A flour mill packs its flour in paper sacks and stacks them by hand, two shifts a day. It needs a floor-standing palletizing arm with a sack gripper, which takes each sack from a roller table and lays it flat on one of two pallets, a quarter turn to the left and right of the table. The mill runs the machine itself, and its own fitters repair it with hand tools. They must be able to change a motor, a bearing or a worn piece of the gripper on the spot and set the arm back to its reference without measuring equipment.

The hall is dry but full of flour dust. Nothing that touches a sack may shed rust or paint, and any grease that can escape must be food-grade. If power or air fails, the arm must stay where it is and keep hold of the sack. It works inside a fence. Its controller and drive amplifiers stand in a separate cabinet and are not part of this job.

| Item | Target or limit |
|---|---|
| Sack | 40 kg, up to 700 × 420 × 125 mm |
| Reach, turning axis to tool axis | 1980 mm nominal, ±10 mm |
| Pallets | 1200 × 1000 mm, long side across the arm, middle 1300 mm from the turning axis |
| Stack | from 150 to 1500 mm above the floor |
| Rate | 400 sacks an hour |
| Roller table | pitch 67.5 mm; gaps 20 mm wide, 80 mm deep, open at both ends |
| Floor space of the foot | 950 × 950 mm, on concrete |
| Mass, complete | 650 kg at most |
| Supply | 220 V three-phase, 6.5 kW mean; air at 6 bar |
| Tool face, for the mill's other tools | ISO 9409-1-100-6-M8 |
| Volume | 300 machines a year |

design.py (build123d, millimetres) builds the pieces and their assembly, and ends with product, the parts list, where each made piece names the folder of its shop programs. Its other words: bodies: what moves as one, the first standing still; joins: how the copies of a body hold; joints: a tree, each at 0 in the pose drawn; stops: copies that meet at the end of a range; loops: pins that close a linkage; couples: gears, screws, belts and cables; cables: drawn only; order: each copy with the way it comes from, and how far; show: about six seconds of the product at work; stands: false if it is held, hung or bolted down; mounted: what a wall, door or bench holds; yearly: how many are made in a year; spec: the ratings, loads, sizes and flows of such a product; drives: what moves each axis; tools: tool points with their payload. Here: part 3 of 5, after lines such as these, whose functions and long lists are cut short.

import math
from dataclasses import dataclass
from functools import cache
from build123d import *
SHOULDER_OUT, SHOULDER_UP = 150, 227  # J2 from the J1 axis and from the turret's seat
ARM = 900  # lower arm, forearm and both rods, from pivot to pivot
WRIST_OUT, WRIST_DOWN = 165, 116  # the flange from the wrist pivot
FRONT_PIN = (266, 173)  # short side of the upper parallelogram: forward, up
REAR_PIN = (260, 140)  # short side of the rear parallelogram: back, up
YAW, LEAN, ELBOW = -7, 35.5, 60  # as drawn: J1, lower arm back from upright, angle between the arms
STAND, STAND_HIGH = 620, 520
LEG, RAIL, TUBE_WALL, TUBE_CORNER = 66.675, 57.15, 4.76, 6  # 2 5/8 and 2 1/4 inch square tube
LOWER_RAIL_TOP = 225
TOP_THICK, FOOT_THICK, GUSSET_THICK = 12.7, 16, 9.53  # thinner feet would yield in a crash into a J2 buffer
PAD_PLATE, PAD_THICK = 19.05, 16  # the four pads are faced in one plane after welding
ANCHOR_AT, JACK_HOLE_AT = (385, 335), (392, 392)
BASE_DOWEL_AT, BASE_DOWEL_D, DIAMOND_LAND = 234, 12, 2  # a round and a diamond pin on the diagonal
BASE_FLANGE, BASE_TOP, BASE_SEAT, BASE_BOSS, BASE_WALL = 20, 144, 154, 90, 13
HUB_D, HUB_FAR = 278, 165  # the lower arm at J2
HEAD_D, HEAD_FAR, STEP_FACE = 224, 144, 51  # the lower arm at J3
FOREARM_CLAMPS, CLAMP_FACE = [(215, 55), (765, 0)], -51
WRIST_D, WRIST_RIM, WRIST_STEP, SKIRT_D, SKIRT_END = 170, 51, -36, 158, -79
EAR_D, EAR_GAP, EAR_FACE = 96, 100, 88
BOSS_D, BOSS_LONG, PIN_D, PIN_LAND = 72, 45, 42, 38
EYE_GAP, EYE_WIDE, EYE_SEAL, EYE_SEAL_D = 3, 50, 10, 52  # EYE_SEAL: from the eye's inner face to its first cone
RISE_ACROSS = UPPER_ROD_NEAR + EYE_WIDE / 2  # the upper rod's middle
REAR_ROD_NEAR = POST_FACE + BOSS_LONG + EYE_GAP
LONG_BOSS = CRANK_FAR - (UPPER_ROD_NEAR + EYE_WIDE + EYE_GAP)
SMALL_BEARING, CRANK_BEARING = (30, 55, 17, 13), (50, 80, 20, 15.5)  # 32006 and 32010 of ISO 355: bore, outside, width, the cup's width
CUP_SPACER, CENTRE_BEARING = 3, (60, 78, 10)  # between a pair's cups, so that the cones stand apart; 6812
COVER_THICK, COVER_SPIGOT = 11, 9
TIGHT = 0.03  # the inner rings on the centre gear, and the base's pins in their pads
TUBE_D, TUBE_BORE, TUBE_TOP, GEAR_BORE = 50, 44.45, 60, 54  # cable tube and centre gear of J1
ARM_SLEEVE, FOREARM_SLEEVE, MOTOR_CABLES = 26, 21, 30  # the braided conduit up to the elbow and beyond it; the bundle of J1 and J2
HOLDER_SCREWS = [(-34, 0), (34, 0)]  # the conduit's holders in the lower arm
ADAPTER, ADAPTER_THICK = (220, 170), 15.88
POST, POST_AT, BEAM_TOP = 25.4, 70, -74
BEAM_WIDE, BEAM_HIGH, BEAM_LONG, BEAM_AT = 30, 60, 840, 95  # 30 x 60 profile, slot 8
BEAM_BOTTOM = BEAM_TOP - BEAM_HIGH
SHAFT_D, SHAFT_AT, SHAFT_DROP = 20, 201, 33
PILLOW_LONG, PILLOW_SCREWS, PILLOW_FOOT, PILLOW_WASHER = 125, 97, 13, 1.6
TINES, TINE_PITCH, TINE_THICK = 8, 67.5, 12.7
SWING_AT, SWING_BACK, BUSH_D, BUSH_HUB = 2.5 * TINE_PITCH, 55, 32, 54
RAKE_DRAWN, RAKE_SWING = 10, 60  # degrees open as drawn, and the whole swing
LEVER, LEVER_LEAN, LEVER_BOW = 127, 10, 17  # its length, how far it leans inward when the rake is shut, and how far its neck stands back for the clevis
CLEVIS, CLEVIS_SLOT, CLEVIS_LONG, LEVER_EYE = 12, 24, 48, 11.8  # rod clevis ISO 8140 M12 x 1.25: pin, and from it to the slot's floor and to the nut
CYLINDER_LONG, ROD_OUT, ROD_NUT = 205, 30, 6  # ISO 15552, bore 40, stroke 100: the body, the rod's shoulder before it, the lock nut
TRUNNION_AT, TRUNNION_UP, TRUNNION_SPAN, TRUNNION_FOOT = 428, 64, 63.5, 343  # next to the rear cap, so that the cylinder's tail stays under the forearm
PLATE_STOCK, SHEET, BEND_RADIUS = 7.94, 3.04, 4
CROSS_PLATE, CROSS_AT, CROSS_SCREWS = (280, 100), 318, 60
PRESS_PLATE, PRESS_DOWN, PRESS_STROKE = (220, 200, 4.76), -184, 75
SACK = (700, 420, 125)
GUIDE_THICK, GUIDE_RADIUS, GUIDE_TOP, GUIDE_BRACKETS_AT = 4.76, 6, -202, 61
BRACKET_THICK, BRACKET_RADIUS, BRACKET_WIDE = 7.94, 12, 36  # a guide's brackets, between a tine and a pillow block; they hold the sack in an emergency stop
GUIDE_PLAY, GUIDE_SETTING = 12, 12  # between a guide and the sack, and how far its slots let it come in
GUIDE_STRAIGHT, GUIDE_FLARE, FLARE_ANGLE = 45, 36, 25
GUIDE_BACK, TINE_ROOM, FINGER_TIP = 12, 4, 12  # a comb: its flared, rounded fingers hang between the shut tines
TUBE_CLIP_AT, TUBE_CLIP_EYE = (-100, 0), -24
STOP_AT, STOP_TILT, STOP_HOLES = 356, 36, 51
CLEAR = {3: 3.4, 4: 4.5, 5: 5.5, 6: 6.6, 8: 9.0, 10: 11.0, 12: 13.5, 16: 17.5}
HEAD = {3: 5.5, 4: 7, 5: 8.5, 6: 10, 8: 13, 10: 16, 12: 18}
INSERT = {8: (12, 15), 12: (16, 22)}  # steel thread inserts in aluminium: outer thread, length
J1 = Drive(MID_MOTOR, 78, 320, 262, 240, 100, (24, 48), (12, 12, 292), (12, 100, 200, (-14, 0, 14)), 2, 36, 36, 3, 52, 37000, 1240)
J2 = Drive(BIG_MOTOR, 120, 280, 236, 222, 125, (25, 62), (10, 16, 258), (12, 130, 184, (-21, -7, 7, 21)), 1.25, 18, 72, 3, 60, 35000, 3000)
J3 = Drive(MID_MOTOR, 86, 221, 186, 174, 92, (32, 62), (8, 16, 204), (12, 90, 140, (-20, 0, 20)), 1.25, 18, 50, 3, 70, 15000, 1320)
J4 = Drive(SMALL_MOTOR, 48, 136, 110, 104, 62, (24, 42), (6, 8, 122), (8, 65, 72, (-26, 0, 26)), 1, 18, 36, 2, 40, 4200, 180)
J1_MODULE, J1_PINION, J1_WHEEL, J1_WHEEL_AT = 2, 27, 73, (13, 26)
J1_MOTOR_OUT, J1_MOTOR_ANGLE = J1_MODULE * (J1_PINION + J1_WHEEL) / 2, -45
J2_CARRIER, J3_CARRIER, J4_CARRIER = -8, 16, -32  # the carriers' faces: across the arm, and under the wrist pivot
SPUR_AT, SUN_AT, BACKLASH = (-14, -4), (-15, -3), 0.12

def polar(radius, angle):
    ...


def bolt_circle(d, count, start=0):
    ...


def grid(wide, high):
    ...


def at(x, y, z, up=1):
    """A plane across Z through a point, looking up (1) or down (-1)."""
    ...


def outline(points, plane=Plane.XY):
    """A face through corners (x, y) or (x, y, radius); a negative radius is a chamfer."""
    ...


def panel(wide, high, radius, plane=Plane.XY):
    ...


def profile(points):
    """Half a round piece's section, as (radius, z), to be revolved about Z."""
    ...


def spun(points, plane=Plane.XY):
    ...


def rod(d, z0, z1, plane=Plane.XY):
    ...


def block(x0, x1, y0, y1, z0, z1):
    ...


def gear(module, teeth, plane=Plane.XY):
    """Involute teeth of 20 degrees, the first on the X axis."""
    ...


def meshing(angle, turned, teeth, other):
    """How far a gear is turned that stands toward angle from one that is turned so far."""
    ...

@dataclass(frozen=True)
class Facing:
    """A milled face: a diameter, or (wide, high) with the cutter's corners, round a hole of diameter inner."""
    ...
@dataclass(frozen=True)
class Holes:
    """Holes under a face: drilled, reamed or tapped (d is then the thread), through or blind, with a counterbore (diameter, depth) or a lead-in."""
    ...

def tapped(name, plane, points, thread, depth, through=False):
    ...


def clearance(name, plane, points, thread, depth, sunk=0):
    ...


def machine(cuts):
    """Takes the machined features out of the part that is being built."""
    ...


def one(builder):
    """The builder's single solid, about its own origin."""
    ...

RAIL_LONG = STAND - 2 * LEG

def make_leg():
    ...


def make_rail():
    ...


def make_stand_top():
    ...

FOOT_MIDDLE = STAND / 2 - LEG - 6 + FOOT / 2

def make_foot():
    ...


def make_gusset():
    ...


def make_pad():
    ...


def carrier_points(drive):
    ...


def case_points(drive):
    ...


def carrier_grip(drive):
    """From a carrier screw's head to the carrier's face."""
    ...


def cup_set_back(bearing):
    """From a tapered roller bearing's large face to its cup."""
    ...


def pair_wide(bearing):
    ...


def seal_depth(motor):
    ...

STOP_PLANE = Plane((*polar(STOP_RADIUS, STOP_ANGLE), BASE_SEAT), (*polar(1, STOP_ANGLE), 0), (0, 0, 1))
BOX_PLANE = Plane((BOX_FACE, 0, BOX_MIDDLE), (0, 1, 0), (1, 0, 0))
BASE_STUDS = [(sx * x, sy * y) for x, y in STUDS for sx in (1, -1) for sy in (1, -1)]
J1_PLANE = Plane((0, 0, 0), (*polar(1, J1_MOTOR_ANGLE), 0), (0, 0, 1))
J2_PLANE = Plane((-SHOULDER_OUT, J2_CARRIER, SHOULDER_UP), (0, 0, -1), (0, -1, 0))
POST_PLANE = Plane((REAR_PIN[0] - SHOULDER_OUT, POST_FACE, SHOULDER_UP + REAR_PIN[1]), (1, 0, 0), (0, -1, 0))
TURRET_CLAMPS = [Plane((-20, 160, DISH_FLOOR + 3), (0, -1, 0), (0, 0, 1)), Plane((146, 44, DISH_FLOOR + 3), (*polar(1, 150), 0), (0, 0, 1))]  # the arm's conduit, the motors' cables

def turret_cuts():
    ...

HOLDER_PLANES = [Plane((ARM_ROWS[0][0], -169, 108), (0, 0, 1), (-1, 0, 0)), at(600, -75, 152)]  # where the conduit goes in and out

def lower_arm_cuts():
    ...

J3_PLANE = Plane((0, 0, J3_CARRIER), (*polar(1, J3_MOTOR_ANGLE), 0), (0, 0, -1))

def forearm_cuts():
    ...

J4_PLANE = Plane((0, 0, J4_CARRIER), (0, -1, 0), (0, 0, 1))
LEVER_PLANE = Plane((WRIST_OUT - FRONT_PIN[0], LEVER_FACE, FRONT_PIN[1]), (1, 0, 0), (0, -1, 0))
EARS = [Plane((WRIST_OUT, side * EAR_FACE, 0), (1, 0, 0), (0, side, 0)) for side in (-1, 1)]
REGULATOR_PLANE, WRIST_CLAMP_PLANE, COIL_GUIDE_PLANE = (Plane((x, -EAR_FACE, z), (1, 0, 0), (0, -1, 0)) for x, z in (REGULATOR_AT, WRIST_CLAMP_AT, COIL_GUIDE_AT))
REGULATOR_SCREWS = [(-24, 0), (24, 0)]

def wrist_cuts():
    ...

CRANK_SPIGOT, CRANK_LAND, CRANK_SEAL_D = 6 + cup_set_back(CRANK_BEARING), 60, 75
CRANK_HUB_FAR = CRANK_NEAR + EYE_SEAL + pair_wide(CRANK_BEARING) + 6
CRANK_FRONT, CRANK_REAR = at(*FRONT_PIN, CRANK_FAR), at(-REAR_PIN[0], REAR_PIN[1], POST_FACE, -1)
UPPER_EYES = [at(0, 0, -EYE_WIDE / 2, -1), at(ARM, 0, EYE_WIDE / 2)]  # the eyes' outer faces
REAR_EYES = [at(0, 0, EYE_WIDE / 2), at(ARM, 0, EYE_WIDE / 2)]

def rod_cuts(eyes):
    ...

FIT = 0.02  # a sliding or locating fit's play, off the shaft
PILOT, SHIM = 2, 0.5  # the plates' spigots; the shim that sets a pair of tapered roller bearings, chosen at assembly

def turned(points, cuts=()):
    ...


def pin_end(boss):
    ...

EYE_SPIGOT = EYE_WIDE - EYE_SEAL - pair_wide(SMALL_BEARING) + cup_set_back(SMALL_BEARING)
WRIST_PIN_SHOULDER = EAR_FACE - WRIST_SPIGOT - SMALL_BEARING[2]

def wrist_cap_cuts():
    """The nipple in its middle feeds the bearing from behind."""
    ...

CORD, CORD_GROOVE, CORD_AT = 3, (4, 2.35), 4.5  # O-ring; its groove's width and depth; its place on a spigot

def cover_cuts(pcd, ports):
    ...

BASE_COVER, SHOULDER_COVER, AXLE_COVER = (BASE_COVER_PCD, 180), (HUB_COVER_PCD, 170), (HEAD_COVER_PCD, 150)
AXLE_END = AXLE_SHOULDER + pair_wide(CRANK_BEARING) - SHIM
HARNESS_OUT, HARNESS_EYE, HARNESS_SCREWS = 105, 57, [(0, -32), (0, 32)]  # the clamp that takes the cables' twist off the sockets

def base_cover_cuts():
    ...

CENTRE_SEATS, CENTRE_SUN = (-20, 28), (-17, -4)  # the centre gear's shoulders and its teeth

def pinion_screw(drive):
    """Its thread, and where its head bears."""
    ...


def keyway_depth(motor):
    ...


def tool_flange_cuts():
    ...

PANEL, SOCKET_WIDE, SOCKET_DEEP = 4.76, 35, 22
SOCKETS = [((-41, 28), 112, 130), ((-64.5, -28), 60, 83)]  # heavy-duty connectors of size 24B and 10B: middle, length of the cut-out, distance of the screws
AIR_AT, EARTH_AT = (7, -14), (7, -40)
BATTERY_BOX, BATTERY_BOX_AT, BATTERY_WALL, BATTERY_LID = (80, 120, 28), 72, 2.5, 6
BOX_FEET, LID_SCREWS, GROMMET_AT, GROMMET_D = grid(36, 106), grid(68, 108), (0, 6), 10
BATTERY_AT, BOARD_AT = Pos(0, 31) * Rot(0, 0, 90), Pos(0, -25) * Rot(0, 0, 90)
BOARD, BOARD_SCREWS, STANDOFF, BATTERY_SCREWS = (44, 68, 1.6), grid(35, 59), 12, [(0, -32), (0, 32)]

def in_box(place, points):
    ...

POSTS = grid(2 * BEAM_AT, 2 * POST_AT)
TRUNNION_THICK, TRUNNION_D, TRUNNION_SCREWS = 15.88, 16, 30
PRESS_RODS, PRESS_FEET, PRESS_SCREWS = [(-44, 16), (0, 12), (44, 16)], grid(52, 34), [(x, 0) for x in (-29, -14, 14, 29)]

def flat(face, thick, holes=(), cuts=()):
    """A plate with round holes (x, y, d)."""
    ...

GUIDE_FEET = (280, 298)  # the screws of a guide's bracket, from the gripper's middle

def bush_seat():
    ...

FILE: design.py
def lever_cuts():
    eye = at(0, LEVER, LEVER_EYE)
    return [bush_seat(), Facing("eye", eye, 96), Holes("clevis pin", eye, [(0, 0)], CLEVIS, LEVER_EYE, "ream", True)]


@cache
def make_lever():
    r = BUSH_HUB / 2
    neck = LEVER - CLEVIS_SLOT - 3
    return flat(outline([(-r - 2, -r, r - 1), (r + 8, -r, r - 1), (12 - LEVER_BOW, neck, 12), (13, LEVER - 4, 11), (13, LEVER + 13, 11), (-9, LEVER + 13, 11), (-13 - LEVER_BOW, neck + 8, 30)]),
                TINE_THICK, cuts=lever_cuts())


def angle_bracket(foot, high, wide, holes, thick=SHEET, radius=BEND_RADIUS, slots=()):
    """A bent sheet: its foot lies on z = 0 toward +Y, its other leg stands at y = 0."""
    with BuildPart() as bracket:
        extrude(outline([(0, 0, radius + thick), (foot, 0), (foot, thick), (thick, thick, radius), (thick, high), (0, high)], Plane.YZ), wide / 2, both=True)
        for slot in slots:
            extrude(slot, thick, mode=Mode.SUBTRACT)
        machine(holes)
    return one(bracket)


STOP_BRACKET = (28, SWING_AT - BEAM_AT - BEAM_WIDE / 2 + 16, 66)
STOP_SCREWS_AT = 16


def stop_bracket_cuts():
    return [clearance("beam screws", at(0, STOP_SCREWS_AT, SHEET), [(x * STOP_HOLES / 2, 0) for x in (-1, 1)], 6, SHEET),
            clearance("bumper", Plane((0, 0, STOP_BRACKET[1] - 16), (1, 0, 0), (0, -1, 0)), [(0, 0)], 8, SHEET)]


@cache
def make_stop_bracket():
    return angle_bracket(*STOP_BRACKET, stop_bracket_cuts())


GUIDE_FACE = SACK[1] / 2 + GUIDE_PLAY
GUIDE_AT, GUIDE_HANGS, GUIDE_HOLES = GUIDE_FACE + GUIDE_THICK, BEAM_BOTTOM - PLATE_STOCK, 6.5  # a guide's outer face; the cross plate's underside; the screws under the guide's edge
GUIDE_BRACKET, GUIDE_SCREWS = (GUIDE_FEET[1] + GUIDE_SETTING + 9 - GUIDE_AT, GUIDE_HANGS - GUIDE_TOP + 2 * GUIDE_HOLES, BRACKET_WIDE), [(-8, 0), (8, 0)]
FINGERS_AT, FINGER_WIDE = (-TINE_PITCH, 0, TINE_PITCH), TINE_PITCH - TINE_THICK - 2 * TINE_ROOM


def guide_bracket_slot():
    """Both screws stand in it, so that the guide stays square while it is set."""
    first, last = GUIDE_FEET[0] - GUIDE_AT, GUIDE_FEET[1] + GUIDE_SETTING - GUIDE_AT
    with BuildSketch(mode=Mode.PRIVATE) as slot:
        with Locations((0, (first + last) / 2)):
            SlotCenterToCenter(last - first, CLEAR[6], rotation=90)
    return slot.sketch.face()


def guide_bracket_cuts():
    return [clearance("guide screws", Plane((0, BRACKET_THICK, GUIDE_HANGS - GUIDE_TOP + GUIDE_HOLES), (1, 0, 0), (0, 1, 0)), GUIDE_SCREWS, 5, BRACKET_THICK)]


@cache
def make_guide_bracket():
    return angle_bracket(*GUIDE_BRACKET, guide_bracket_cuts(), BRACKET_THICK, BRACKET_RADIUS, [guide_bracket_slot()])


def guide_cuts():
    return [tapped("bracket screws", at(0, -GUIDE_HOLES, GUIDE_THICK), [(side * GUIDE_BRACKETS_AT + x, 0) for side in (-1, 1) for x, _ in GUIDE_SCREWS], 5, GUIDE_THICK, True)]


def comb(long, tip=0):
    """The guide's outline under its top edge, with fingers so long, and their corners so round."""
    sides = [(x - FINGER_WIDE / 2, x + FINGER_WIDE / 2) for x in FINGERS_AT]
    points = [p for left, right in sides for p in ((left, -GUIDE_BACK, 3), (left, -long, tip), (right, -long, tip), (right, -GUIDE_BACK, 3))]
    return outline([(sides[0][0], 0, 4), *points[1:-1], (sides[-1][1], 0, 4)])


@cache
def make_guide():
    """z = 0 is the face that the sack rubs on."""
    down, out = Vector(polar(1, 180 - FLARE_ANGLE)), Vector(polar(1, 90 - FLARE_ANGLE))
    tip, knee = Vector(-GUIDE_STRAIGHT, 0) + down * GUIDE_FLARE, GUIDE_THICK * math.tan(math.radians(FLARE_ANGLE / 2)) - GUIDE_STRAIGHT
    section = [(0, 0), (-GUIDE_STRAIGHT, 0, GUIDE_RADIUS + GUIDE_THICK), tuple(tip)[:2], tuple(tip + out * GUIDE_THICK)[:2], (knee, GUIDE_THICK, GUIDE_RADIUS), (0, GUIDE_THICK)]
    with BuildPart() as guide:
        extrude(outline(section, Plane.YZ), 2 * TINE_PITCH, both=True)
        extrude(comb(GUIDE_STRAIGHT + GUIDE_FLARE), GUIDE_FLARE, mode=Mode.INTERSECT)
        fillet(guide.edges().filter_by(Axis((0, 0, 0), (0, out.X, out.Y))).group_by(Axis.Y)[0], FINGER_TIP)
        machine(guide_cuts())
    return one(guide)


@cache
def make_hold_down_plate():
    return flat(panel(*PRESS_PLATE[:2], 20), PRESS_PLATE[2], [(*p, CLEAR[6]) for p in PRESS_SCREWS])


# ---------------------------------------------------------------- bought: fasteners, bearings and seals
def hexagon(flats, z0, z1):
    return Solid.extrude(outline(bolt_circle(flats / math.cos(math.pi / 6), 6), at(0, 0, z0)), (0, 0, z1 - z0))


@cache
def screw(d, long):
    """ISO 4762."""
    with BuildPart() as piece:
        revolve(profile([(0, -long), (d / 2, -long, -0.5), (d / 2, 0), (HEAD[d] / 2, 0), (HEAD[d] / 2, d, -d / 10), (0, d)]), Axis.Z)
        add(hexagon({3: 2.5, 4: 3, 5: 4, 6: 5, 8: 6, 10: 8, 12: 10}[d], 0.45 * d, d), mode=Mode.SUBTRACT)
    return one(piece)


@cache
def button_screw(d, long):
    """ISO 7380."""
    with BuildPart() as piece:
        revolve(profile([(0, -long), (d / 2, -long, -0.5), (d / 2, 0), (0.9 * d, 0), (0.9 * d, 0.1 * d), (0.75 * d, 0.33 * d), (0.42 * d, 0.55 * d), (0, 0.55 * d)]), Axis.Z)
        add(hexagon(d - 2, 0.15 * d, d), mode=Mode.SUBTRACT)
    return one(piece)


@cache
def set_screw(d, long):
    """ISO 4026."""
    with BuildPart() as piece:
        revolve(profile([(0, -long), (d / 2, -long, -0.6), (d / 2, 0), (0, 0)]), Axis.Z)
        add(hexagon(d / 2, -d / 2, 0), mode=Mode.SUBTRACT)
    return one(piece)


@cache
def nut(d):
    """ISO 4032."""
    flats, high = {6: (10, 5.2), 8: (13, 6.8), 16: (24, 14.8)}[d]
    with BuildPart() as piece:
        revolve(profile([(d / 2, 0), (flats / 2, 0), (0.6 * flats, high / 8), (0.6 * flats, high * 7 / 8), (flats / 2, high), (d / 2, high)]), Axis.Z)
        add(hexagon(flats, 0, high), mode=Mode.INTERSECT)
    return one(piece)


@cache
def locating_pin(land=0):
    """Its shank is pressed into a pad; its head has play and a tapered nose. The diamond pin's head bears only on two lands, which look along Y."""
    r, head, top = (BASE_DOWEL_D + TIGHT) / 2, (BASE_DOWEL_D - 0.03) / 2, PAD_THICK + 12
    with BuildPart() as piece:
        revolve(profile([(0, 0), (r, 0, -0.6), (r, PAD_THICK), (head, PAD_THICK), (head, top - 6), (r - 1.6, top), (0, top)]), Axis.Z)
        for side in (1, -1) * bool(land):
            add(Solid.extrude(outline([(side * land / 2, -r), (side * r, -r), (side * r, r), (side * land / 2, r), (side * (r - 1.5), 0)], at(0, 0, PAD_THICK)), (0, 0, top)), mode=Mode.SUBTRACT)
    return one(piece)


@cache
def ring(bore, d, z0, z1):
    return turned([(bore / 2, z0), (d / 2, z0), (d / 2, z1), (bore / 2, z1)])


@cache
def stud(d, z0, z1):
    return turned([(0, z0), (d / 2, z0, -0.6), (d / 2, z1, -0.6), (0, z1)])


def shim(bore, d):
    """DIN 988."""
    return ring(bore, d - 0.1, 0, SHIM)


@cache
def o_ring(middle, cord):
    return Solid.make_torus(middle / 2, cord / 2)

@cache
def lip_seal(shaft, d, wide):
    outer = (d + 0.3) / 2  # with the press allowance of DIN 3760
    return turned([(shaft / 2, wide * 0.6), (shaft / 2 + 1.5, 0), (outer, 0), (outer, wide, -0.5), (d / 2 - 2, wide), (d / 2 - 2, 2), (shaft / 2 + 2.5, 2), (shaft / 2 + 2, wide), (shaft / 2, wide * 0.8)])


def race(bearing, z):
    """The radius of a tapered roller bearing's outer race, so far from the large face."""
    return 0.455 * bearing[1] - 0.3 * (z - cup_set_back(bearing))


@cache
def cone(bearing):
    """A tapered roller bearing's inner ring with its rollers; the large face is at z = 0."""
    bore, d, wide, _ = bearing
    rollers = [(race(bearing, z) - 0.04, z) for z in (3, wide - 1)]
    return turned([(bore / 2, 0, -0.5), (d / 2 - 5.5, 0), *rollers, (bore / 2 + 2.5, wide - 1), (bore / 2 + 2.5, wide), (bore / 2, wide)])


@cache
def cup(bearing):
    (_, d, wide, _), front = bearing, cup_set_back(bearing)
    return turned([(race(bearing, front), front), (d / 2, front, -0.3), (d / 2, wide, -0.5), (race(bearing, wide), wide)])


@cache
def thread_insert(d):
    """z = 0 is the face that it lies under."""
    outer, long = INSERT[d]
    return turned([(d / 2, -long - 0.2), (outer / 2, -long - 0.2, -0.6), (outer / 2, -0.2), (d / 2, -0.2)])


@cache
def ball_bearing(inner):
    bore, d, wide = CENTRE_BEARING
    if inner:
        return turned([(bore / 2, 0), (32.2, 0), (32.2, 3), (36.5, 3), (36.5, wide - 3), (32.2, wide - 3), (32.2, wide), (bore / 2, wide)])
    return turned([(35, 0), (d / 2, 0), (d / 2, wide), (35, wide), (35, wide - 2.97), (36.53, wide - 2.97), (36.53, 2.97), (35, 2.97)])


@cache
def grease_nipple():
    with BuildPart() as piece:
        revolve(profile([(0, -5), (4, -5), (4, 0), (2.2, 0), (2.2, 7), (3.2, 8.5), (2.5, 11), (0, 11)]), Axis.Z)
        add(hexagon(10, 0, 4))
    return one(piece)


@cache
def flush_nipple():
    with BuildPart() as piece:
        revolve(profile([(0, -4.5), (3, -4.5), (3, 0), (0, 0)]), Axis.Z)
        add(hexagon(7, 0, 3))
        add(spun([(0, 1), (2.8, 3), (0, 3)]), mode=Mode.SUBTRACT)
    return one(piece)


# ---------------------------------------------------------------- bought: servo motors (the flange's face is z = 0, the plugs point along X)
MOTOR_FLANGE, MOTOR_GROOVE = 12, (2.7, 1.55)


def motor_levels(motor):
    """Where stator, rear bearing wall, frame and end plate end."""
    frame = motor.long - motor.square // 4
    return frame - motor.square * 0.3 - 15, frame - motor.square * 0.3, frame, frame + motor.square // 10


def motor_plugs(motor):
    """The mouths of the power and the encoder plug."""
    return [(motor.square / 2 + motor.square // 5, 0, motor.long - motor.square * k) for k in (0.8, 0.42)]


@cache
def motor_frame(motor):
    half, (_, wall, frame, _), notch = motor.square / 2, motor_levels(motor), motor.pcd / 2 ** 1.5 - HEAD[motor.screw] / 2 - 1.5
    corner = [(half, notch - 4), (half - 4, notch), (notch, notch, 3), (notch, half - 4), (notch - 4, half)]
    with BuildPart() as piece:
        extrude(panel(motor.square, motor.square, 8), MOTOR_FLANGE)
        extrude(outline([(*tuple(Vector(p[:2]).rotate(Axis.Z, 90 * k))[:2], *p[2:]) for k in range(4) for p in corner]), frame)
        add(spun([(0, -5), ((motor.spigot - FIT) / 2, -5, -0.8), ((motor.spigot - FIT) / 2, 0), (0, 0)]))
        for (x, _, z), d in zip(motor_plugs(motor), (0.22, 0.15)):
            add(rod(motor.square * d, half - 2, x, Plane((0, 0, z), (0, 1, 0), (1, 0, 0))))
        add([rod(motor.square - 16, 16, wall - 10), rod(motor.square - 16, wall, frame), rod(motor.shaft + 6.06, -5, frame),
             ring(motor.spigot + 4, motor.spigot + 4 + 2 * MOTOR_GROOVE[0], 0, MOTOR_GROOVE[1])], mode=Mode.SUBTRACT)
        machine([clearance("", at(0, 0, MOTOR_FLANGE), bolt_circle(motor.pcd, 4, 45), motor.screw, MOTOR_FLANGE)])
    return one(piece)


@cache
def motor_cap(motor):
    (_, _, frame, plate), r = motor_levels(motor), motor.square * 0.29
    with BuildPart() as piece:
        half, flat_side = motor.square / 2, motor.pcd / 2 - HEAD[motor.screw] / 2 - 1.5
        extrude(panel(motor.square, motor.square, -(half * 2 - flat_side * 2 ** 0.5), at(0, 0, frame)), plate - frame)
        revolve(profile([(0, plate), (r + 6, plate), (r + 6, plate + 2), (r, plate + 2), (r - 1, motor.long, 3), (0, motor.long)]), Axis.Z)
        with Locations([(*p, plate) for p in bolt_circle(motor.square * 0.9, 8, 22.5)]):
            Cylinder(motor.square / 36, 5)
        add(rod(2 * r - 8, frame, motor.long - 3), mode=Mode.SUBTRACT)
    return one(piece)


@cache
def motor_stator(motor):
    return ring(motor.square * 0.54 + 1, motor.square - 16.1, 24, motor_levels(motor)[0])


@cache
def motor_brake(motor):
    _, wall, frame, _ = motor_levels(motor)
    return ring(motor.shaft + 6.2, motor.square - 22, wall, frame - 3)


@cache
def motor_encoder(motor):
    return ring(9.2, motor.square * 0.4, motor_levels(motor)[2] + 2, motor.long - 3)


@cache
def motor_rotor(motor):
    (stator, wall, frame, _), shaft, journal, core, tip = motor_levels(motor), (motor.shaft - FIT) / 2, motor.shaft / 2 + 3, motor.square * 0.27, -motor.shaft_long
    with BuildPart() as piece:
        revolve(profile([(0, tip), (shaft, tip, -0.5), (shaft, -6), (journal, -6), (journal, 16.05), (journal + 4, 16.05), (journal + 4, 30), (core, 30), (core, stator - 6), (journal + 4, stator - 6),
                         (journal + 4, wall - 10.05), (journal, wall - 10.05), (journal, frame - 3), (4.5, frame - 3), (4.5, motor.long - 8), (0, motor.long - 8)]), Axis.Z)
        add(block(0, keyway_depth(motor) - 0.3, (FIT - motor.key) / 2, (motor.key - FIT) / 2, tip + 6, -11))
        add(rod(motor.screw, tip, tip + 2.5 * motor.screw), mode=Mode.SUBTRACT)
    return one(piece)


# ---------------------------------------------------------------- bought: cycloidal reducers
DISC_GAP, SPIGOT_PLAY = 0.6, 0.1


def crank_out(drive):
    return drive.module * (drive.sun + drive.spur) / 2


def crank_points(drive):
    return bolt_circle(2 * crank_out(drive), drive.cranks)


def reducer_levels(drive):
    """Under the carrier's face: the two main bearings, and the room of the discs between them."""
    wide, last = drive.long // 8, carrier_grip(drive) - 2
    return (14.5, 14.5 + wide), (last - wide, last), (16.5 + wide, last - wide - 2)


def main_bearing_bore(drive):
    return drive.carrier_screws[2] + CLEAR[drive.carrier_screws[0]] + 2


def cord(drive):
    return 2 if drive is J4 else CORD


def case_seal(drive):
    """The diameter on which the case is centred, and how far under the carrier's face its O-ring lies."""
    return drive.body_d, drive.flange[1] + 8


def case_holes(drive):
    """They lie outside the O-ring. J4's are tapped; the others go through, and J2's and J3's take the screws' heads."""
    (top, bottom), thread = drive.flange, drive.case_screws[0]
    if drive is J4:
        return Holes("screws", at(0, 0, -bottom, -1), case_points(drive), thread, bottom - top - 3, through=True)
    return clearance("screws", at(0, 0, -top), case_points(drive), thread, bottom - top, (thread + 0.5) * (drive is not J1))


@cache
def reducer_case(drive):
    body, flange, inner, (top, bottom) = (drive.body_d - SPIGOT_PLAY) / 2, (drive.flange_d - SPIGOT_PLAY) / 2, drive.carrier_d / 2 + 0.5, drive.flange
    d, deep = case_seal(drive)
    with BuildPart() as piece:
        revolve(profile([(inner, 2 - drive.long), (body, 2 - drive.long, -0.8), (body, -bottom), (flange, -bottom, -0.8), (flange, -top, -0.8), (body, -top), (body, -8, -0.8), (inner, -8)]), Axis.Z)
        add(ring(d - 1.57 * cord(drive), d + 1, -deep - 0.67 * cord(drive), -deep + 0.67 * cord(drive)), mode=Mode.SUBTRACT)
        machine([case_holes(drive)])
    return one(piece)


def face_seal(drive):
    return drive.carrier_d - 2.6 * cord(drive)


@cache
def reducer_carrier(drive):
    thread, (first, second, discs), r = drive.carrier_screws[0], reducer_levels(drive), (drive.carrier_d - SPIGOT_PLAY) / 2
    with BuildPart() as piece:
        revolve(profile([(0, -drive.long), (r, -drive.long), (r, 0, -0.5), (0, 0)]), Axis.Z)
        add([ring(main_bearing_bore(drive), drive.body_d, -z1 - 0.03, -z0 + 0.03) for z0, z1 in (first, second)] + [rod(drive.body_d, -discs[1], -discs[0])], mode=Mode.SUBTRACT)
        add([rod(CLEAR[thread] + 4, -discs[1], -discs[0], at(*p, 0)) for p in carrier_points(drive)])
        add(ring(face_seal(drive) - 1.35 * cord(drive), face_seal(drive) + 1.35 * cord(drive), -0.78 * cord(drive), 0), mode=Mode.SUBTRACT)
        for p in crank_points(drive):
            add([rod(drive.module * (drive.spur + 2) + 2, SPUR_AT[0] - 0.05, 0, at(*p, 0)), rod(drive.long // 5 + 0.06, -drive.long, 0, at(*p, 0))], mode=Mode.SUBTRACT)
        if drive is J1:
            add([rod(CENTRE_BEARING[1], CENTRE_SEATS[0] - CENTRE_BEARING[2], 0), rod(70, -33, 0), rod(TUBE_D + 6, -drive.long, 0)], mode=Mode.SUBTRACT)
        else:
            add(rod(drive.module * (drive.sun + 2) + 3, -drive.long, 0), mode=Mode.SUBTRACT)
        machine([clearance("", at(0, 0, -drive.long, -1), carrier_points(drive), thread, drive.long, drive.long - carrier_grip(drive))])
    return one(piece)


@cache
def reducer_bearing(drive):
    return ring(main_bearing_bore(drive) + 0.06, drive.carrier_d + 1, 0, drive.long // 8)


@cache
def reducer_discs(drive):
    """One of the two cycloid discs, without its lobes and its throw."""
    z0, z1 = reducer_levels(drive)[2]
    with BuildPart() as piece:
        with BuildSketch():
            Circle(drive.carrier_d / 2)
            Circle(CENTRE_BEARING[1] / 2 + 1 if drive is J1 else drive.module * (drive.sun + 2) / 2 + 1.5, mode=Mode.SUBTRACT)
            with Locations(carrier_points(drive)):
                Circle(CLEAR[drive.carrier_screws[0]] / 2 + 3.5, mode=Mode.SUBTRACT)
            with Locations(crank_points(drive)):
                Circle(drive.long // 10 + 4.1, mode=Mode.SUBTRACT)
        extrude(amount=(z1 - z0 - DISC_GAP) / 2)
    return one(piece)


@cache
def reducer_crank(drive):
    z0, z1 = reducer_levels(drive)[2]
    with BuildPart() as piece:
        extrude(gear(drive.module, drive.spur, at(0, 0, SPUR_AT[0])), SPUR_AT[1] - SPUR_AT[0])
        add(rod(drive.long // 5, 4 - drive.long, SPUR_AT[0]))
        add([rod(2 * (drive.long // 10) + 6, low + 0.05, low + (z1 - z0) / 2 - 0.05, at(throw, 0, 0)) for throw, low in ((1, -z1), (-1, -(z0 + z1) / 2))])
    return one(piece)


# ---------------------------------------------------------------- bought: fittings of the arm
def clamp_eye(bore):
    """The conduit's middle, from the clamp's screw."""
    return 0, bore / 2 + 9.5, bore / 2 + 3.5


@cache
def conduit_clamp(bore):
    with BuildPart() as piece:
        add(block(-7, 7, -7, clamp_eye(bore)[1], 0, 3))
        eye_plane = Plane(clamp_eye(bore), (0, 1, 0), (1, 0, 0))
        add(rod(bore + 4, -7, 7, eye_plane))
        add([rod(bore, -7, 7, eye_plane), rod(CLEAR[6], 0, 3)], mode=Mode.SUBTRACT)
    return one(piece)


HOLDER_NECK, HOLDER_HIGH = Plane.XY.rotated((0, 30, 0)), 20


@cache
def conduit_holder():
    """Split; it grips the conduit, keeps it off the casting's edge and leads it away at a slant."""
    r = ARM_SLEEVE / 2
    with BuildPart() as piece:
        add(spun([(0, -12), (r + 6, -12), (r + 6, HOLDER_HIGH, 2), (0, HOLDER_HIGH)], HOLDER_NECK))
        split(bisect_by=Plane.XY)
        extrude(panel(82, 44, 12), 4)
        add(spun([(0, -12), (r, -12), (r, HOLDER_HIGH - 3), (r + 3, HOLDER_HIGH), (0, HOLDER_HIGH)], HOLDER_NECK), mode=Mode.SUBTRACT)
        machine([clearance("", at(0, 0, 4), HOLDER_SCREWS, 5, 4)])
    return one(piece)


@cache
def tube_bush():
    """Lines a mouth of the cable tube, and rounds it."""
    r, bore = (TUBE_BORE + 0.1) / 2, TUBE_BORE / 2 - 2
    return turned([(bore, -12), (r, -12, -0.5), (r, 0), (29, 0), (29, 7, 1), (bore, 7, 6.5)])


@cache
def tube_clip():
    """Its eye hangs beside the adapter's edge, under all that the wrist carries."""
    with BuildPart() as piece:
        add([block(TUBE_CLIP_EYE, 7, -7, 7, 0, 3), rod(20, -11, 3, at(TUBE_CLIP_EYE, 0, 0))])
        add([rod(15, -11, 3, at(TUBE_CLIP_EYE, 0, 0)), rod(CLEAR[6], 0, 3)], mode=Mode.SUBTRACT)
    return one(piece)


@cache
def stud_ring(bore, reach):
    """A lined ring on a stud M8, with its lock nut; the ring's axis is X."""
    r = bore / 2
    with BuildPart() as piece:
        add([rod(8, -11, reach - r - 2), hexagon(13, 0, 6)])
        add(spun([(r, -7, 3), (r + 4, -7), (r + 4, 7), (r, 7, 3)], Plane((0, 0, reach), (0, 1, 0), (1, 0, 0))))
    return one(piece)


@cache
def harness_clamp():
    eye_plane = Plane((0, 0, HARNESS_EYE), (0, 1, 0), (1, 0, 0))
    with BuildPart() as piece:
        extrude(panel(20, 80, 4), 4)
        add([block(-10, 10, -8, 8, 0, HARNESS_EYE), rod(48, -10, 10, eye_plane)])
        add(rod(43, -10, 10, eye_plane), mode=Mode.SUBTRACT)
        machine([clearance("", at(0, 0, 4), HARNESS_SCREWS, 6, 4)])
    return one(piece)


@cache
def buffer(size):
    d, high, stud_d = size
    return turned([(0, -1.25 * stud_d), (stud_d / 2, -1.25 * stud_d), (stud_d / 2, 0), (d / 2, 0), (d / 2, high, 3), (0, high)])


@cache
def socket(k):
    """A bulkhead housing with one locking lever along its side; the levers of the two point away from each other."""
    (_, y), long, screws = SOCKETS[k]
    body, out = screws - 14, math.copysign(1, y)
    with BuildPart() as piece:
        extrude(panel(screws + 10, 43, 4), 4)
        extrude(panel(body, 41, 4), 29)
        extrude(panel(long - 1, SOCKET_WIDE - 1, 2), -SOCKET_DEEP)
        extrude(panel(body - 8, 35, 2, at(0, 0, 29)), -12, mode=Mode.SUBTRACT)
        for x in (-body / 2 - 3, body / 2):
            extrude(outline([(out * -7, 11, 4), (out * 46, 16, 3), (out * 46, 28, 3), (out * -7, 27, 4)], Plane.YZ.offset(x)), 3, dir=(1, 0, 0))
        add(rod(9, -body / 2, body / 2, Plane((0, out * 40, 22), (0, 1, 0), (1, 0, 0))))
        machine([clearance("", at(0, 0, 4), grid(screws, 32), 4, 4)])
    return one(piece)


@cache
def air_coupling():
    with BuildPart() as piece:
        revolve(profile([(3, -18), (7, -18), (7, 5), (9, 5), (9, 28, -1), (3, 28)]), Axis.Z)
        add(hexagon(19, 0, 6))
        add(rod(6, -18, 28), mode=Mode.SUBTRACT)
    return one(piece)


@cache
def coupling_nut():
    return hexagon(19, 0, 5) - rod(14, 0, 5)


LUG_MOUTH = (0, -22, 4)


@cache
def earth_lug():
    with BuildPart() as piece:
        add([rod(12, 0, 1), block(-3, 3, -14, 0, 0, 1), rod(7, 0, 12, Plane(LUG_MOUTH, (1, 0, 0), (0, 1, 0)))])
        add(rod(6.4, 0, 1), mode=Mode.SUBTRACT)
    return one(piece)


@cache
def battery_pack():
    with BuildPart() as piece:
        extrude(panel(14, 73, 3), 4)
        extrude(panel(33, 52, 2), 10)
        add([rod(14.5, -25, 25, Plane((x, 0, 10), (1, 0, 0), (0, 1, 0))) for x in (-8, 8)])
        machine([clearance("", at(0, 0, 4), BATTERY_SCREWS, 4, 4)])
    return one(piece)


@cache
def battery_box():
    wide, high, deep = BATTERY_BOX
    floor = at(0, 0, BATTERY_WALL)
    with BuildPart() as piece:
        extrude(panel(wide, high, 5), deep)
        extrude(panel(wide - 2 * BATTERY_WALL, high - 2 * BATTERY_WALL, 3, floor), deep, mode=Mode.SUBTRACT)
        add([rod(9, 1, deep, at(*p, 0)) for p in LID_SCREWS])
        machine([Holes("", at(0, 0, deep), LID_SCREWS, 4, 10), clearance("", floor, BOX_FEET + in_box(BATTERY_AT, BATTERY_SCREWS) + in_box(BOARD_AT, BOARD_SCREWS), 4, BATTERY_WALL),
                 Holes("", floor, [GROMMET_AT], GROMMET_D, BATTERY_WALL, through=True)])
    return one(piece)


@cache
def battery_lid():
    """Its gasket lies in a groove of the rim."""
    wide, high, _ = BATTERY_BOX
    with BuildPart() as piece:
        extrude(panel(wide, high, 5), BATTERY_LID)
        extrude(panel(wide - 2 * BATTERY_WALL, high - 2 * BATTERY_WALL, -13), BATTERY_LID - BATTERY_WALL, mode=Mode.SUBTRACT)
        machine([clearance("", at(0, 0, BATTERY_LID), LID_SCREWS, 4, BATTERY_LID)])
    return one(piece)


@cache
def grommet():
    """Through the plate and the box's floor."""
    r, grip = GROMMET_D / 2, PANEL + BATTERY_WALL
    return turned([(2.5, -2), (r + 2, -2), (r + 2, 0), (r, 0), (r, grip), (r + 2, grip), (r + 2, grip + 2), (2.5, grip + 2)])


@cache
def regulator():
    """On its bracket: Y is up, Z away from the wrist."""
    upright = Plane((0, 0, 22), (1, 0, 0), (0, 1, 0))
    with BuildPart() as piece:
        extrude(panel(62, 20, 3), 3)
        add(block(-16, 16, -22, 10, 3, 38))
        add(spun([(0, -88), (4, -88), (4, -74), (12, -68), (13, -22), (11, 10), (11, 26, 3), (0, 26)], upright))
        add([rod(26, 12, 30, at(-24, -72, 0)), block(-24, -5, -66, -60, 17, 27)])
        machine([clearance("", at(0, 0, 3), REGULATOR_SCREWS, 5, 3)])
    return one(piece)


# ---------------------------------------------------------------- bought: parts of the gripper
SHAFT_Z = BEAM_BOTTOM - SHAFT_DROP
TRUNNION = Vector(0, TRUNNION_AT, BEAM_BOTTOM + TRUNNION_UP)


def clevis_at(opened):
    """The lever's pin, with the rake opened so far from where it is drawn."""
    return Vector(0, SHAFT_AT, SHAFT_Z) + Vector(0, *polar(LEVER, 90 + LEVER_LEAN + RAKE_DRAWN + opened))


def reach_out(opened):
    return (clevis_at(opened) - TRUNNION).length


STROKE = (reach_out(-RAKE_DRAWN) - reach_out(0), reach_out(RAKE_SWING - RAKE_DRAWN) - reach_out(0))
ROD_STACK = ROD_NUT + CLEVIS_LONG  # from the rod's shoulder to the pin
CYLINDER_FRONT = reach_out(-RAKE_DRAWN) - ROD_STACK - ROD_OUT  # the rake is shut with the rod fully in
CYLINDER_BACK, CYLINDER_SIDE, CYLINDER_PORT, PISTON = CYLINDER_FRONT - CYLINDER_LONG, 54, 33, 24
PISTON_ROOM = (CYLINDER_BACK + 42, CYLINDER_BACK + 42 + PISTON + STROKE[1] - STROKE[0])
REEDS_AT = (PISTON_ROOM[0] + 9, PISTON_ROOM[1] - PISTON + 9)


@cache
def cylinder_barrel():
    """ISO 15552, bore 40, on trunnions along X; the rod leaves along Z, and the ports, with low banjo elbows, lie toward Y."""
    with BuildPart() as piece:
        extrude(panel(CYLINDER_SIDE - 4, CYLINDER_SIDE - 4, 7, at(0, 0, CYLINDER_BACK)), CYLINDER_FRONT - CYLINDER_BACK)
        add([block(x - 2, x + 2, 22, 26, CYLINDER_BACK, CYLINDER_FRONT).rotate(Axis.Z, 90 * k) for k in range(4) for x in (-11, 11)], mode=Mode.SUBTRACT)  # slots for the switches
        for z in (CYLINDER_BACK, CYLINDER_FRONT - 26):
            extrude(panel(CYLINDER_SIDE, CYLINDER_SIDE, 6, at(0, 0, z)), 26)
            add(rod(14, 20, CYLINDER_PORT + 5, Plane((0, 0, z + 13), (1, 0, 0), (0, 1, 0))))
        extrude(panel(TRUNNION_SPAN - 0.5, 62, 8, at(0, 0, -11)), 22)
        add(rod(TRUNNION_D - 0.05, -TRUNNION_SPAN / 2 - TRUNNION_THICK, TRUNNION_SPAN / 2 + TRUNNION_THICK, Plane.YZ))
        add([rod(35, CYLINDER_BACK - 4, CYLINDER_FRONT + 20), *(block(9, 17, 24, 30, z, z + 22) for z in REEDS_AT)])
        add([rod(40, *PISTON_ROOM), rod(16.06, PISTON_ROOM[0], CYLINDER_FRONT + 20), *(rod(8, CYLINDER_BACK, CYLINDER_BACK + 4, at(*p, 0)) for p in grid(38, 38))], mode=Mode.SUBTRACT)
    return one(piece)


@cache
def cylinder_rod():
    pin, foot = reach_out(0), PISTON_ROOM[0] - STROKE[0]
    with BuildPart() as piece:
        revolve(profile([(0, foot), (19.97, foot), (19.97, foot + PISTON), (8, foot + PISTON), (8, pin - ROD_STACK), (0, pin - ROD_STACK)]), Axis.Z)
        add([hexagon(19, pin - ROD_STACK, pin - CLEVIS_LONG), rod(20, pin - CLEVIS_LONG, pin - CLEVIS_SLOT - 6), block(-CLEVIS, CLEVIS, -CLEVIS, CLEVIS, pin - CLEVIS_SLOT - 6, pin + 14)])
        add([block(-CLEVIS / 2, CLEVIS / 2, -14, 14, pin - CLEVIS_SLOT, pin + 15), rod(CLEVIS, -14, 14, Plane((0, 0, pin), (0, 1, 0), (1, 0, 0)))], mode=Mode.SUBTRACT)
    return one(piece)


CLIP_AT = CLEVIS + 0.2


@cache
def clevis_pin():
    r = (CLEVIS - 0.04) / 2
    return turned([(0, -CLEVIS - 3), (8, -CLEVIS - 3), (8, -CLEVIS), (r, -CLEVIS), (r, CLIP_AT), (4.5, CLIP_AT), (4.5, CLIP_AT + 1.15), (r, CLIP_AT + 1.15), (r, CLEVIS + 4.5, -0.5), (0, CLEVIS + 4.5)])


@cache
def e_clip():
    with BuildPart() as piece:
        with BuildSketch():
            Circle(9.25)
            Circle(4.5, mode=Mode.SUBTRACT)
            with Locations((6, 0)):
                Rectangle(12, 7.6, mode=Mode.SUBTRACT)
        extrude(amount=1.1)
    return one(piece)


@cache
def pillow_block():
    """Its axis is Z, its foot lies toward Y."""
    with BuildPart() as piece:
        add(block(-PILLOW_LONG / 2, PILLOW_LONG / 2, SHAFT_DROP - PILLOW_FOOT, SHAFT_DROP, -13.5, 13.5))
        extrude(outline([(-32, SHAFT_DROP - 6), (-32, -32, 30), (32, -32, 30), (32, SHAFT_DROP - 6)]), 11, both=True)
        add([rod(30.06, -13, 13), rod(40.06, -6.03, 6.03)], mode=Mode.SUBTRACT)
        machine([clearance("", Plane((0, SHAFT_DROP - PILLOW_FOOT, 0), (1, 0, 0), (0, -1, 0)), [(x * PILLOW_SCREWS / 2, 0) for x in (-1, 1)], 10, PILLOW_FOOT)])
    return one(piece)


PILLOW_SET_SCREW = Plane((0, -15, 17.5), (1, 0, 0), (0, -1, 0))


@cache
def pillow_ring():
    r = SHAFT_D / 2
    return turned([(r, -13), (15, -13), (15, -6), (20, -6), (20, 6), (15, 6), (15, 22), (r, 22)], [tapped("", PILLOW_SET_SCREW, [(0, 0)], 5, 6, True)])


@cache
def locking_bush():
    with BuildPart() as piece:
        revolve(profile([(SHAFT_D / 2, -TINE_THICK), (BUSH_D / 2, -TINE_THICK, -0.5), (BUSH_D / 2, 0), (21, 0), (21, 5), (SHAFT_D / 2, 5)]), Axis.Z)
        with Locations([(*p, 7) for p in bolt_circle(31, 6)]):
            Cylinder(3.5, 4)
    return one(piece)


@cache
def t_nut(d):
    """In slot 8; z = 0 is the profile's face, Y runs along the slot."""
    with BuildPart() as piece:
        extrude(outline([(-3.9, -0.6), (-3.9, -2.2), (-7.8, -2.2), (-7.8, -4.4), (-5, -7), (5, -7), (7.8, -4.4), (7.8, -2.2), (3.9, -2.2), (3.9, -0.6)], Plane.XZ), 8, both=True)
        add(rod(d, -8, 0), mode=Mode.SUBTRACT)
    return one(piece)


@cache
def beam_cap():
    with BuildPart() as piece:
        extrude(panel(BEAM_WIDE, BEAM_HIGH, 2), 4)
        add([rod(6.7, -8, 0, at(0, side * BEAM_HIGH / 4, 0)) for side in (-1, 1)])
    return one(piece)


def bumper_reach():
    """From a stop bracket's outer face to the swing arm's back, with the rake wide open."""
    swung, bracket = math.radians(RAKE_SWING), stop_plane(1).origin
    normal, along = Vector(0, math.cos(swung), math.sin(swung)), stop_plane(1).y_dir
    return ((bracket - Vector(0, SHAFT_AT, SHAFT_Z)).dot(normal) - SWING_BACK - 6 * abs(stop_plane(1).x_dir.dot(normal))) / along.dot(normal)


def stop_plane(side):
    """A stop bracket's place on the outer side of a beam."""
    up = Vector(0, math.sin(math.radians(STOP_TILT)), math.cos(math.radians(STOP_TILT)))
    return Plane(Vector(side * (BEAM_AT + BEAM_WIDE / 2), STOP_AT, BEAM_TOP - BEAM_HIGH / 2) - up * STOP_SCREWS_AT, up.cross(Vector(side, 0, 0)), (side, 0, 0))


@cache
def bumper():
    reach = bumper_reach()
    return turned([(0, -SHEET - 12), (4, -SHEET - 12), (4, reach - 30), (13, reach - 30), (13, reach - 7), (6, reach), (0, reach)])


PRESS_BODY, PRESS_PISTON, PRESS_GRIP = 150, 16, 88


@cache
def press_barrel():
    """A guided cylinder of bore 25; Z points down from its back. Makers differ in their hole patterns."""
    with BuildPart() as piece:
        extrude(panel(114, 48, 4), PRESS_BODY)
        add([rod(d + 0.06, 4 if x else 50, PRESS_BODY, at(x, 0, 0)) for x, d in PRESS_RODS] + [rod(25, 40, 40 + PRESS_STROKE + PRESS_PISTON)], mode=Mode.SUBTRACT)
        machine([clearance("", at(0, 0, PRESS_BODY), PRESS_FEET, 6, PRESS_BODY, PRESS_BODY - PRESS_GRIP)])
    return one(piece)


@cache
def press_slide():
    low = -PRESS_DOWN - ADAPTER_THICK
    with BuildPart() as piece:
        extrude(panel(110, 22, 4, at(0, 0, low)), -12)
        add([rod(d, 8 if x else 45, low - 12, at(x, 0, 0)) for x, d in PRESS_RODS] + [rod(24.94, 40, 40 + PRESS_PISTON)])
        add([rod(6, low - 12, low, at(*p, 0)) for p in PRESS_SCREWS], mode=Mode.SUBTRACT)
    return one(piece)


VALVE_SCREWS = [(0, -44), (0, 44)]


@cache
def valve_block():
    """Two 5/2 valves on a manifold with pilot check valves."""
    with BuildPart() as piece:
        add(block(-32, 13, -52, 52, 0, 12))
        add([block(-36, 12, y - 11, y + 11, 12, 40) for y in (-24, 0, 24)] + [block(-32, -8, y - 10, y + 10, 40, 56) for y in (-24, 24)])
        machine([clearance("", at(0, 0, 12), VALVE_SCREWS, 6, 12)])
    return one(piece)


# ---------------------------------------------------------------- where the links stand
def link(point, way):
    """A frame in the arm's plane: X along the link, Z across the arm."""
    return TURRET * Plane(point, way, (0, 1, 0)).location


def heads(cuts, name, frame):
    """The places of the screws that stand in the holes of that name."""
    return [frame * place for cut in cuts if cut.name == name for place in cut.places()]


OVER = Rot(180, 0, 0)
QUARTERS = [Rot(0, 0, 90 * k) for k in range(4)]
BASE = Pos(0, 0, STAND_HIGH + PAD_THICK)
J1_CASE = BASE * Pos(0, 0, BASE_SEAT + J1.flange[1])
TURRET = J1_CASE * Rot(0, 0, YAW)
ARM_WAY, FOREARM_WAY = (Vector(math.sin(math.radians(a)), 0, math.cos(math.radians(a))) for a in (LEAN, LEAN + ELBOW - 180))
SHOULDER_POINT = Vector(-SHOULDER_OUT, 0, SHOULDER_UP)
ELBOW_POINT = SHOULDER_POINT + ARM_WAY * ARM
LOWER_ARM, FOREARM, CRANK = link(SHOULDER_POINT, ARM_WAY), link(ELBOW_POINT, FOREARM_WAY), link(ELBOW_POINT, (-1, 0, 0))
REAR_ROD = link(SHOULDER_POINT + Vector(REAR_PIN[0], REAR_ROD_NEAR + EYE_WIDE / 2, REAR_PIN[1]), ARM_WAY)
UPPER_ROD = link(ELBOW_POINT + Vector(-FRONT_PIN[0], RISE_ACROSS, FRONT_PIN[1]), FOREARM_WAY)
WRIST = TURRET * Pos(ELBOW_POINT + FOREARM_WAY * ARM - Vector(WRIST_OUT, 0, 0))
GRIPPER = WRIST * Pos(0, 0, -WRIST_DOWN)

DRIVES = {"J1": J1, "J2": J2, "J3": J3, "J4": J4}
CARRIER = {J1: TURRET * J1_PLANE.location, J2: TURRET * J2_PLANE.location, J3: FOREARM * J3_PLANE.location, J4: WRIST * J4_PLANE.location}
CASE = {J1: J1_CASE, J2: LOWER_ARM * at(0, 0, J2_CARRIER, -1).location, J3: LOWER_ARM * at(ARM, 0, J3_CARRIER, -1).location, J4: WRIST * Pos(0, 0, J4_CARRIER)}
MOTOR = {d: CARRIER[d] * Pos(J1_MOTOR_OUT * (d is J1), 0, d.motor_at) for d in CARRIER}
ROTOR = {d: MOTOR[d] * Rot(0, 0, meshing(0, 0, J1_WHEEL, J1_PINION) * (d is J1)) for d in CARRIER}
PINION = {d: ROTOR[d] * Pos(0, 0, -d.motor_at) for d in CARRIER}
SQUEEZE = 0.78  # an O-ring's height in its groove, over its cord


def cranks(d):
    return [CARRIER[d] * Pos(*p) * Rot(0, 0, meshing(360 * k / d.cranks, 0, d.sun, d.spur)) * reducer_crank(d) for k, p in enumerate(crank_points(d))]


def main_bearings(d):
    return [CASE[d] * Pos(0, 0, -z) * reducer_bearing(d) for _, z in reducer_levels(d)[:2]]


def discs(d):
    z0, z1 = reducer_levels(d)[2]
    return [CARRIER[d] * Pos(0, 0, -z) * reducer_discs(d) for z in (z1, (z0 + z1 - DISC_GAP) / 2)]


def carrier_screws(d):
    return [CARRIER[d] * Pos(*p, -carrier_grip(d)) * OVER * screw(*d.carrier_screws[:2]) for p in carrier_points(d)]


def motor_screws(d, long):
    return [MOTOR[d] * Pos(*p, MOTOR_FLANGE) * screw(d.motor.screw, long) for p in bolt_circle(d.motor.pcd, 4, 45)]


def pinion_bolt(d, long):
    return PINION[d] * Pos(0, 0, pinion_screw(d)[1]) * OVER * screw(d.motor.screw, long)


def input_seal(d):
    return MOTOR[d] * Pos(0, 0, 7 - seal_depth(d.motor)) * OVER * lip_seal(d.motor.hub, d.motor.seal, 7)


def face_ring(d):
    return CARRIER[d] * Pos(0, 0, -SQUEEZE * cord(d) / 2) * o_ring(face_seal(d), cord(d))


def case_ring(d):
    return CASE[d] * Pos(0, 0, -case_seal(d)[1]) * o_ring(case_seal(d)[0] - SQUEEZE * cord(d), cord(d))


def motor_ring(d):
    return MOTOR[d] * Pos(0, 0, MOTOR_GROOVE[1] / 2) * o_ring(d.motor.spigot + 4 + MOTOR_GROOVE[0], 2)


def cover_ring(place, bore):
    return place * Pos(0, 0, -CORD_AT) * o_ring(bore - CORD_GROOVE[1], CORD)


BASE_COVER_AT, SHOULDER_COVER_AT, AXLE_AT = BASE * at(0, 0, BASE_BOSS, -1).location * Rot(0, 0, 90), LOWER_ARM * Pos(0, 0, HUB_FAR), LOWER_ARM * Pos(ARM, 0, HEAD_FAR)
HARNESS_AT = BASE_COVER_AT * Pos(HARNESS_OUT, 0, COVER_THICK)
COVERS = [(BASE_COVER_AT, base_cover_cuts()), (SHOULDER_COVER_AT, cover_cuts(*SHOULDER_COVER)), (AXLE_AT, cover_cuts(*AXLE_COVER))]
PORTS = [heads(cuts, "grease ports", place) for place, cuts in [*COVERS, (GRIPPER, tool_flange_cuts())]]
CRANK_CAP_AT = CRANK * Pos(0, 0, CRANK_HUB_FAR)
CRANK_PLATE_AT = AXLE_AT * Pos(0, 0, AXLE_END + SHIM)
GUARD_AT = WRIST * at(0, 0, SKIRT_END, -1).location
# the four rod ends: turret, crank's rear, wrist, crank's front
PIVOTS = [TURRET * POST_PLANE.location, CRANK * CRANK_REAR.location, WRIST * LEVER_PLANE.location, CRANK * CRANK_FRONT.location]
EYES = [REAR_ROD * REAR_EYES[0].location, REAR_ROD * REAR_EYES[1].location, UPPER_ROD * UPPER_EYES[1].location, UPPER_ROD * UPPER_EYES[0].location]
END_PLATES = [place * at(0, 0, pin_end(boss) - SHIM - PILOT, -1).location for place, boss in zip(PIVOTS, (BOSS_LONG, BOSS_LONG, BOSS_LONG, LONG_BOSS))]
WRIST_CAPS = [WRIST * plane.location for plane in EARS]


def paired(face, bearing, spigot):
    """Two tapered roller bearings back to back, under a ring or cap whose spigot bears on the outer cup."""
    top = cup_set_back(bearing) - spigot
    return [face * Pos(0, 0, top) * OVER, face * Pos(0, 0, top - pair_wide(bearing))]


def cup_spacer(place, bearing, bore):
    """On the back of the inner cup."""
    return place * Pos(0, 0, bearing[2]) * ring(bore, bearing[1] - 0.1, 0, CUP_SPACER)

SMALL_BEARINGS = [p for face in EYES for p in paired(face, SMALL_BEARING, EYE_SPIGOT)] + [face * Pos(0, 0, WRIST_PIN_SHOULDER - EAR_FACE) for face in WRIST_CAPS]
CRANK_BEARINGS = paired(CRANK_CAP_AT, CRANK_BEARING, CRANK_SPIGOT)
CASTINGS = [(TURRET, turret_cuts()), (LOWER_ARM, lower_arm_cuts()), (FOREARM, forearm_cuts()), (REAR_ROD, rod_cuts(REAR_EYES)), (UPPER_ROD, rod_cuts(UPPER_EYES)), (WRIST, wrist_cuts())]
OUTLETS, NIPPLES, BUFFERS, RING_SEATS = ([p for frame, cuts in CASTINGS for p in heads(cuts, name, frame)] for name in ("grease outlet", "nipple", "buffer", "ring stud"))
NIPPLES += [p for place in WRIST_CAPS for p in heads(wrist_cap_cuts(), "nipple", place)]
RINGS = [seat * Rot(0, 0, turn) for seat, turn in zip(RING_SEATS, (-20, 0, 100, 0))]  # on the lower arm, on the forearm, and two on the wrist; each is turned to its conduit or tube
STOP_PIN = BASE * STOP_PLANE.location
CLAMPS = [*(TURRET * plane.location for plane in TURRET_CLAMPS), *(FOREARM * Plane((x, y, CLAMP_FACE), (-1, 0, 0), (0, 0, -1)).location for x, y in FOREARM_CLAMPS),
          WRIST * WRIST_CLAMP_PLANE.location * Rot(0, 0, 90), GRIPPER * Pos(*TUBE_CLIP_AT)]
HOLDERS = [LOWER_ARM * plane.location for plane in HOLDER_PLANES]
PLATE = BASE * BOX_PLANE.location
SOCKET_PLACES, LUG_AT = [PLATE * Pos(*middle, PANEL) for middle, _, _ in SOCKETS], PLATE * Pos(*EARTH_AT, PANEL + 5.2)
BATTERY_BOX_PLACE = PLATE * Pos(BATTERY_BOX_AT, 0, PANEL)
BATTERY_PLACE, BOARD_PLACE = BATTERY_BOX_PLACE * Pos(0, 0, BATTERY_WALL) * BATTERY_AT, BATTERY_BOX_PLACE * Pos(0, 0, STANDOFF - PANEL) * BOARD_AT
LID_PLACE, GROMMET_PLACE = BATTERY_BOX_PLACE * Pos(0, 0, BATTERY_BOX[2]), BATTERY_BOX_PLACE * Pos(*GROMMET_AT, -PANEL)
ANCHORS = [Pos(*p) for p in (ANCHOR_AT, (-ANCHOR_AT[0], ANCHOR_AT[1]), (-ANCHOR_AT[0], -ANCHOR_AT[1]), (ANCHOR_AT[1], -ANCHOR_AT[0]))]
NUT_SEATS = [BASE * Pos(*p, BASE_FLANGE) for p in BASE_STUDS] + [p * Pos(0, 0, FOOT_THICK) for p in ANCHORS]
LEG_AT = (STAND - LEG) / 2
GUSSETS = [Plane((STAND / 2, LEG_AT + GUSSET_THICK / 2, FOOT_THICK), (1, 0, 0), (0, -1, 0)), Plane((LEG_AT - GUSSET_THICK / 2, STAND / 2, FOOT_THICK), (0, 1, 0), (1, 0, 0))]

SIDES = [GRIPPER, GRIPPER * Rot(0, 0, 180)]  # the far rake's half of the gripper, and the near one's
SHAFTS = [side * Pos(0, SHAFT_AT, SHAFT_Z) for side in SIDES]
RAKES = [shaft * Rot(RAKE_DRAWN, 0, 0) for shaft in SHAFTS]
CYLINDERS = [side * Plane(TRUNNION, (1, 0, 0), clevis_at(0) - TRUNNION).location for side in SIDES]
CLEVISES = [side * Pos(clevis_at(0)) * Plane.YZ.location for side in SIDES]
PILLOWS = [shaft * Plane.YZ.offset(x).location for shaft in SHAFTS for x in (-BEAM_AT, BEAM_AT)]
CROSS_PLATES = [side * Pos(0, CROSS_AT, BEAM_BOTTOM - PLATE_STOCK) for side in SIDES]
STOP_BRACKETS = [side * stop_plane(k).location for side in SIDES for k in (-1, 1)]
BUMPERS = [p for place in STOP_BRACKETS for p in heads(stop_bracket_cuts(), "bumper", place)]
GUIDE_BRACKETS = [side * Plane((x, GUIDE_AT, GUIDE_HANGS), (-1, 0, 0), (0, 0, -1)).location for side in SIDES for x in (-GUIDE_BRACKETS_AT, GUIDE_BRACKETS_AT)]
LEVER_AT = (TINE_THICK - LEVER_EYE) / 2  # its eye stands in the middle of the clevis
ADAPTER_AT, PRESS_AT, VALVES_AT = GRIPPER * Pos(0, 0, -ADAPTER_THICK), GRIPPER * at(0, 0, -ADAPTER_THICK, -1).location, GRIPPER * Pos(-BEAM_AT, 0, BEAM_TOP)
CROSS_SCREW_PLACES = [plate * Pos(*p) * OVER for plate in CROSS_PLATES for p in grid(2 * BEAM_AT, CROSS_SCREWS)]
PILLOW_SCREW_PLACES = [side * at(x, SHAFT_AT + y, BEAM_BOTTOM - PILLOW_FOOT, -1).location for side in SIDES for x, y in grid(2 * BEAM_AT, PILLOW_SCREWS)]
SLOT_SCREW_PLACES = [place * Pos(0, y - GUIDE_AT, BRACKET_THICK) for place in GUIDE_BRACKETS for y in GUIDE_FEET]
GUIDE_SCREW_PLACES = [p for place in GUIDE_BRACKETS for p in heads(guide_bracket_cuts(), "guide screws", place)]
STOP_SCREW_PLACES = [p for place in STOP_BRACKETS for p in heads(stop_bracket_cuts(), "beam screws", place)]
T_NUTS = [*(GRIPPER * Pos(*p, BEAM_TOP) for p in POSTS), *(VALVES_AT * Pos(*p) for p in VALVE_SCREWS), *(p * Pos(0, 0, -PLATE_STOCK) for p in CROSS_SCREW_PLACES),
          *(Plane((p * Pos(0, 0, -SHEET)).position, (0, 0, 1), p.z_axis.direction).location for p in STOP_SCREW_PLACES)]


def along_shaft(x):
    """A plate of a rake, centred so far along its shaft."""
    return Plane.YZ.offset(x - TINE_THICK / 2).location


def outside(x, y, z):
    return Plane((x, y, z), (1, 0, 0), (0, 1, 0)).location


if __name__ == "__main__":
    assembly = Compound(children=[
        *[q * Pos(FOOT_MIDDLE, FOOT_MIDDLE) * make_foot() for q in QUARTERS],  # Foot
        *[q * Pos(LEG_AT, LEG_AT, FOOT_THICK) * make_leg() for q in QUARTERS],  # Leg
        *[q * plane.location * make_gusset() for q in QUARTERS for plane in GUSSETS],  # Gusset
        *[q * Pos(-RAIL_LONG / 2, (STAND - RAIL) / 2, top - RAIL / 2) * Plane.YZ.location * make_rail() for top in (LOWER_RAIL_TOP, STAND_HIGH - TOP_THICK) for q in QUARTERS],  # Rail
        Pos(0, 0, STAND_HIGH - TOP_THICK) * make_stand_top(),  # Stand top-1
        *[q * Pos(0, 0, STAND_HIGH) * make_pad() for q in QUARTERS],  # Pad
        *[BASE * Pos(*p, 70 - PAD_THICK) * stud(16, -70, 0) for p in BASE_STUDS],  # Stud
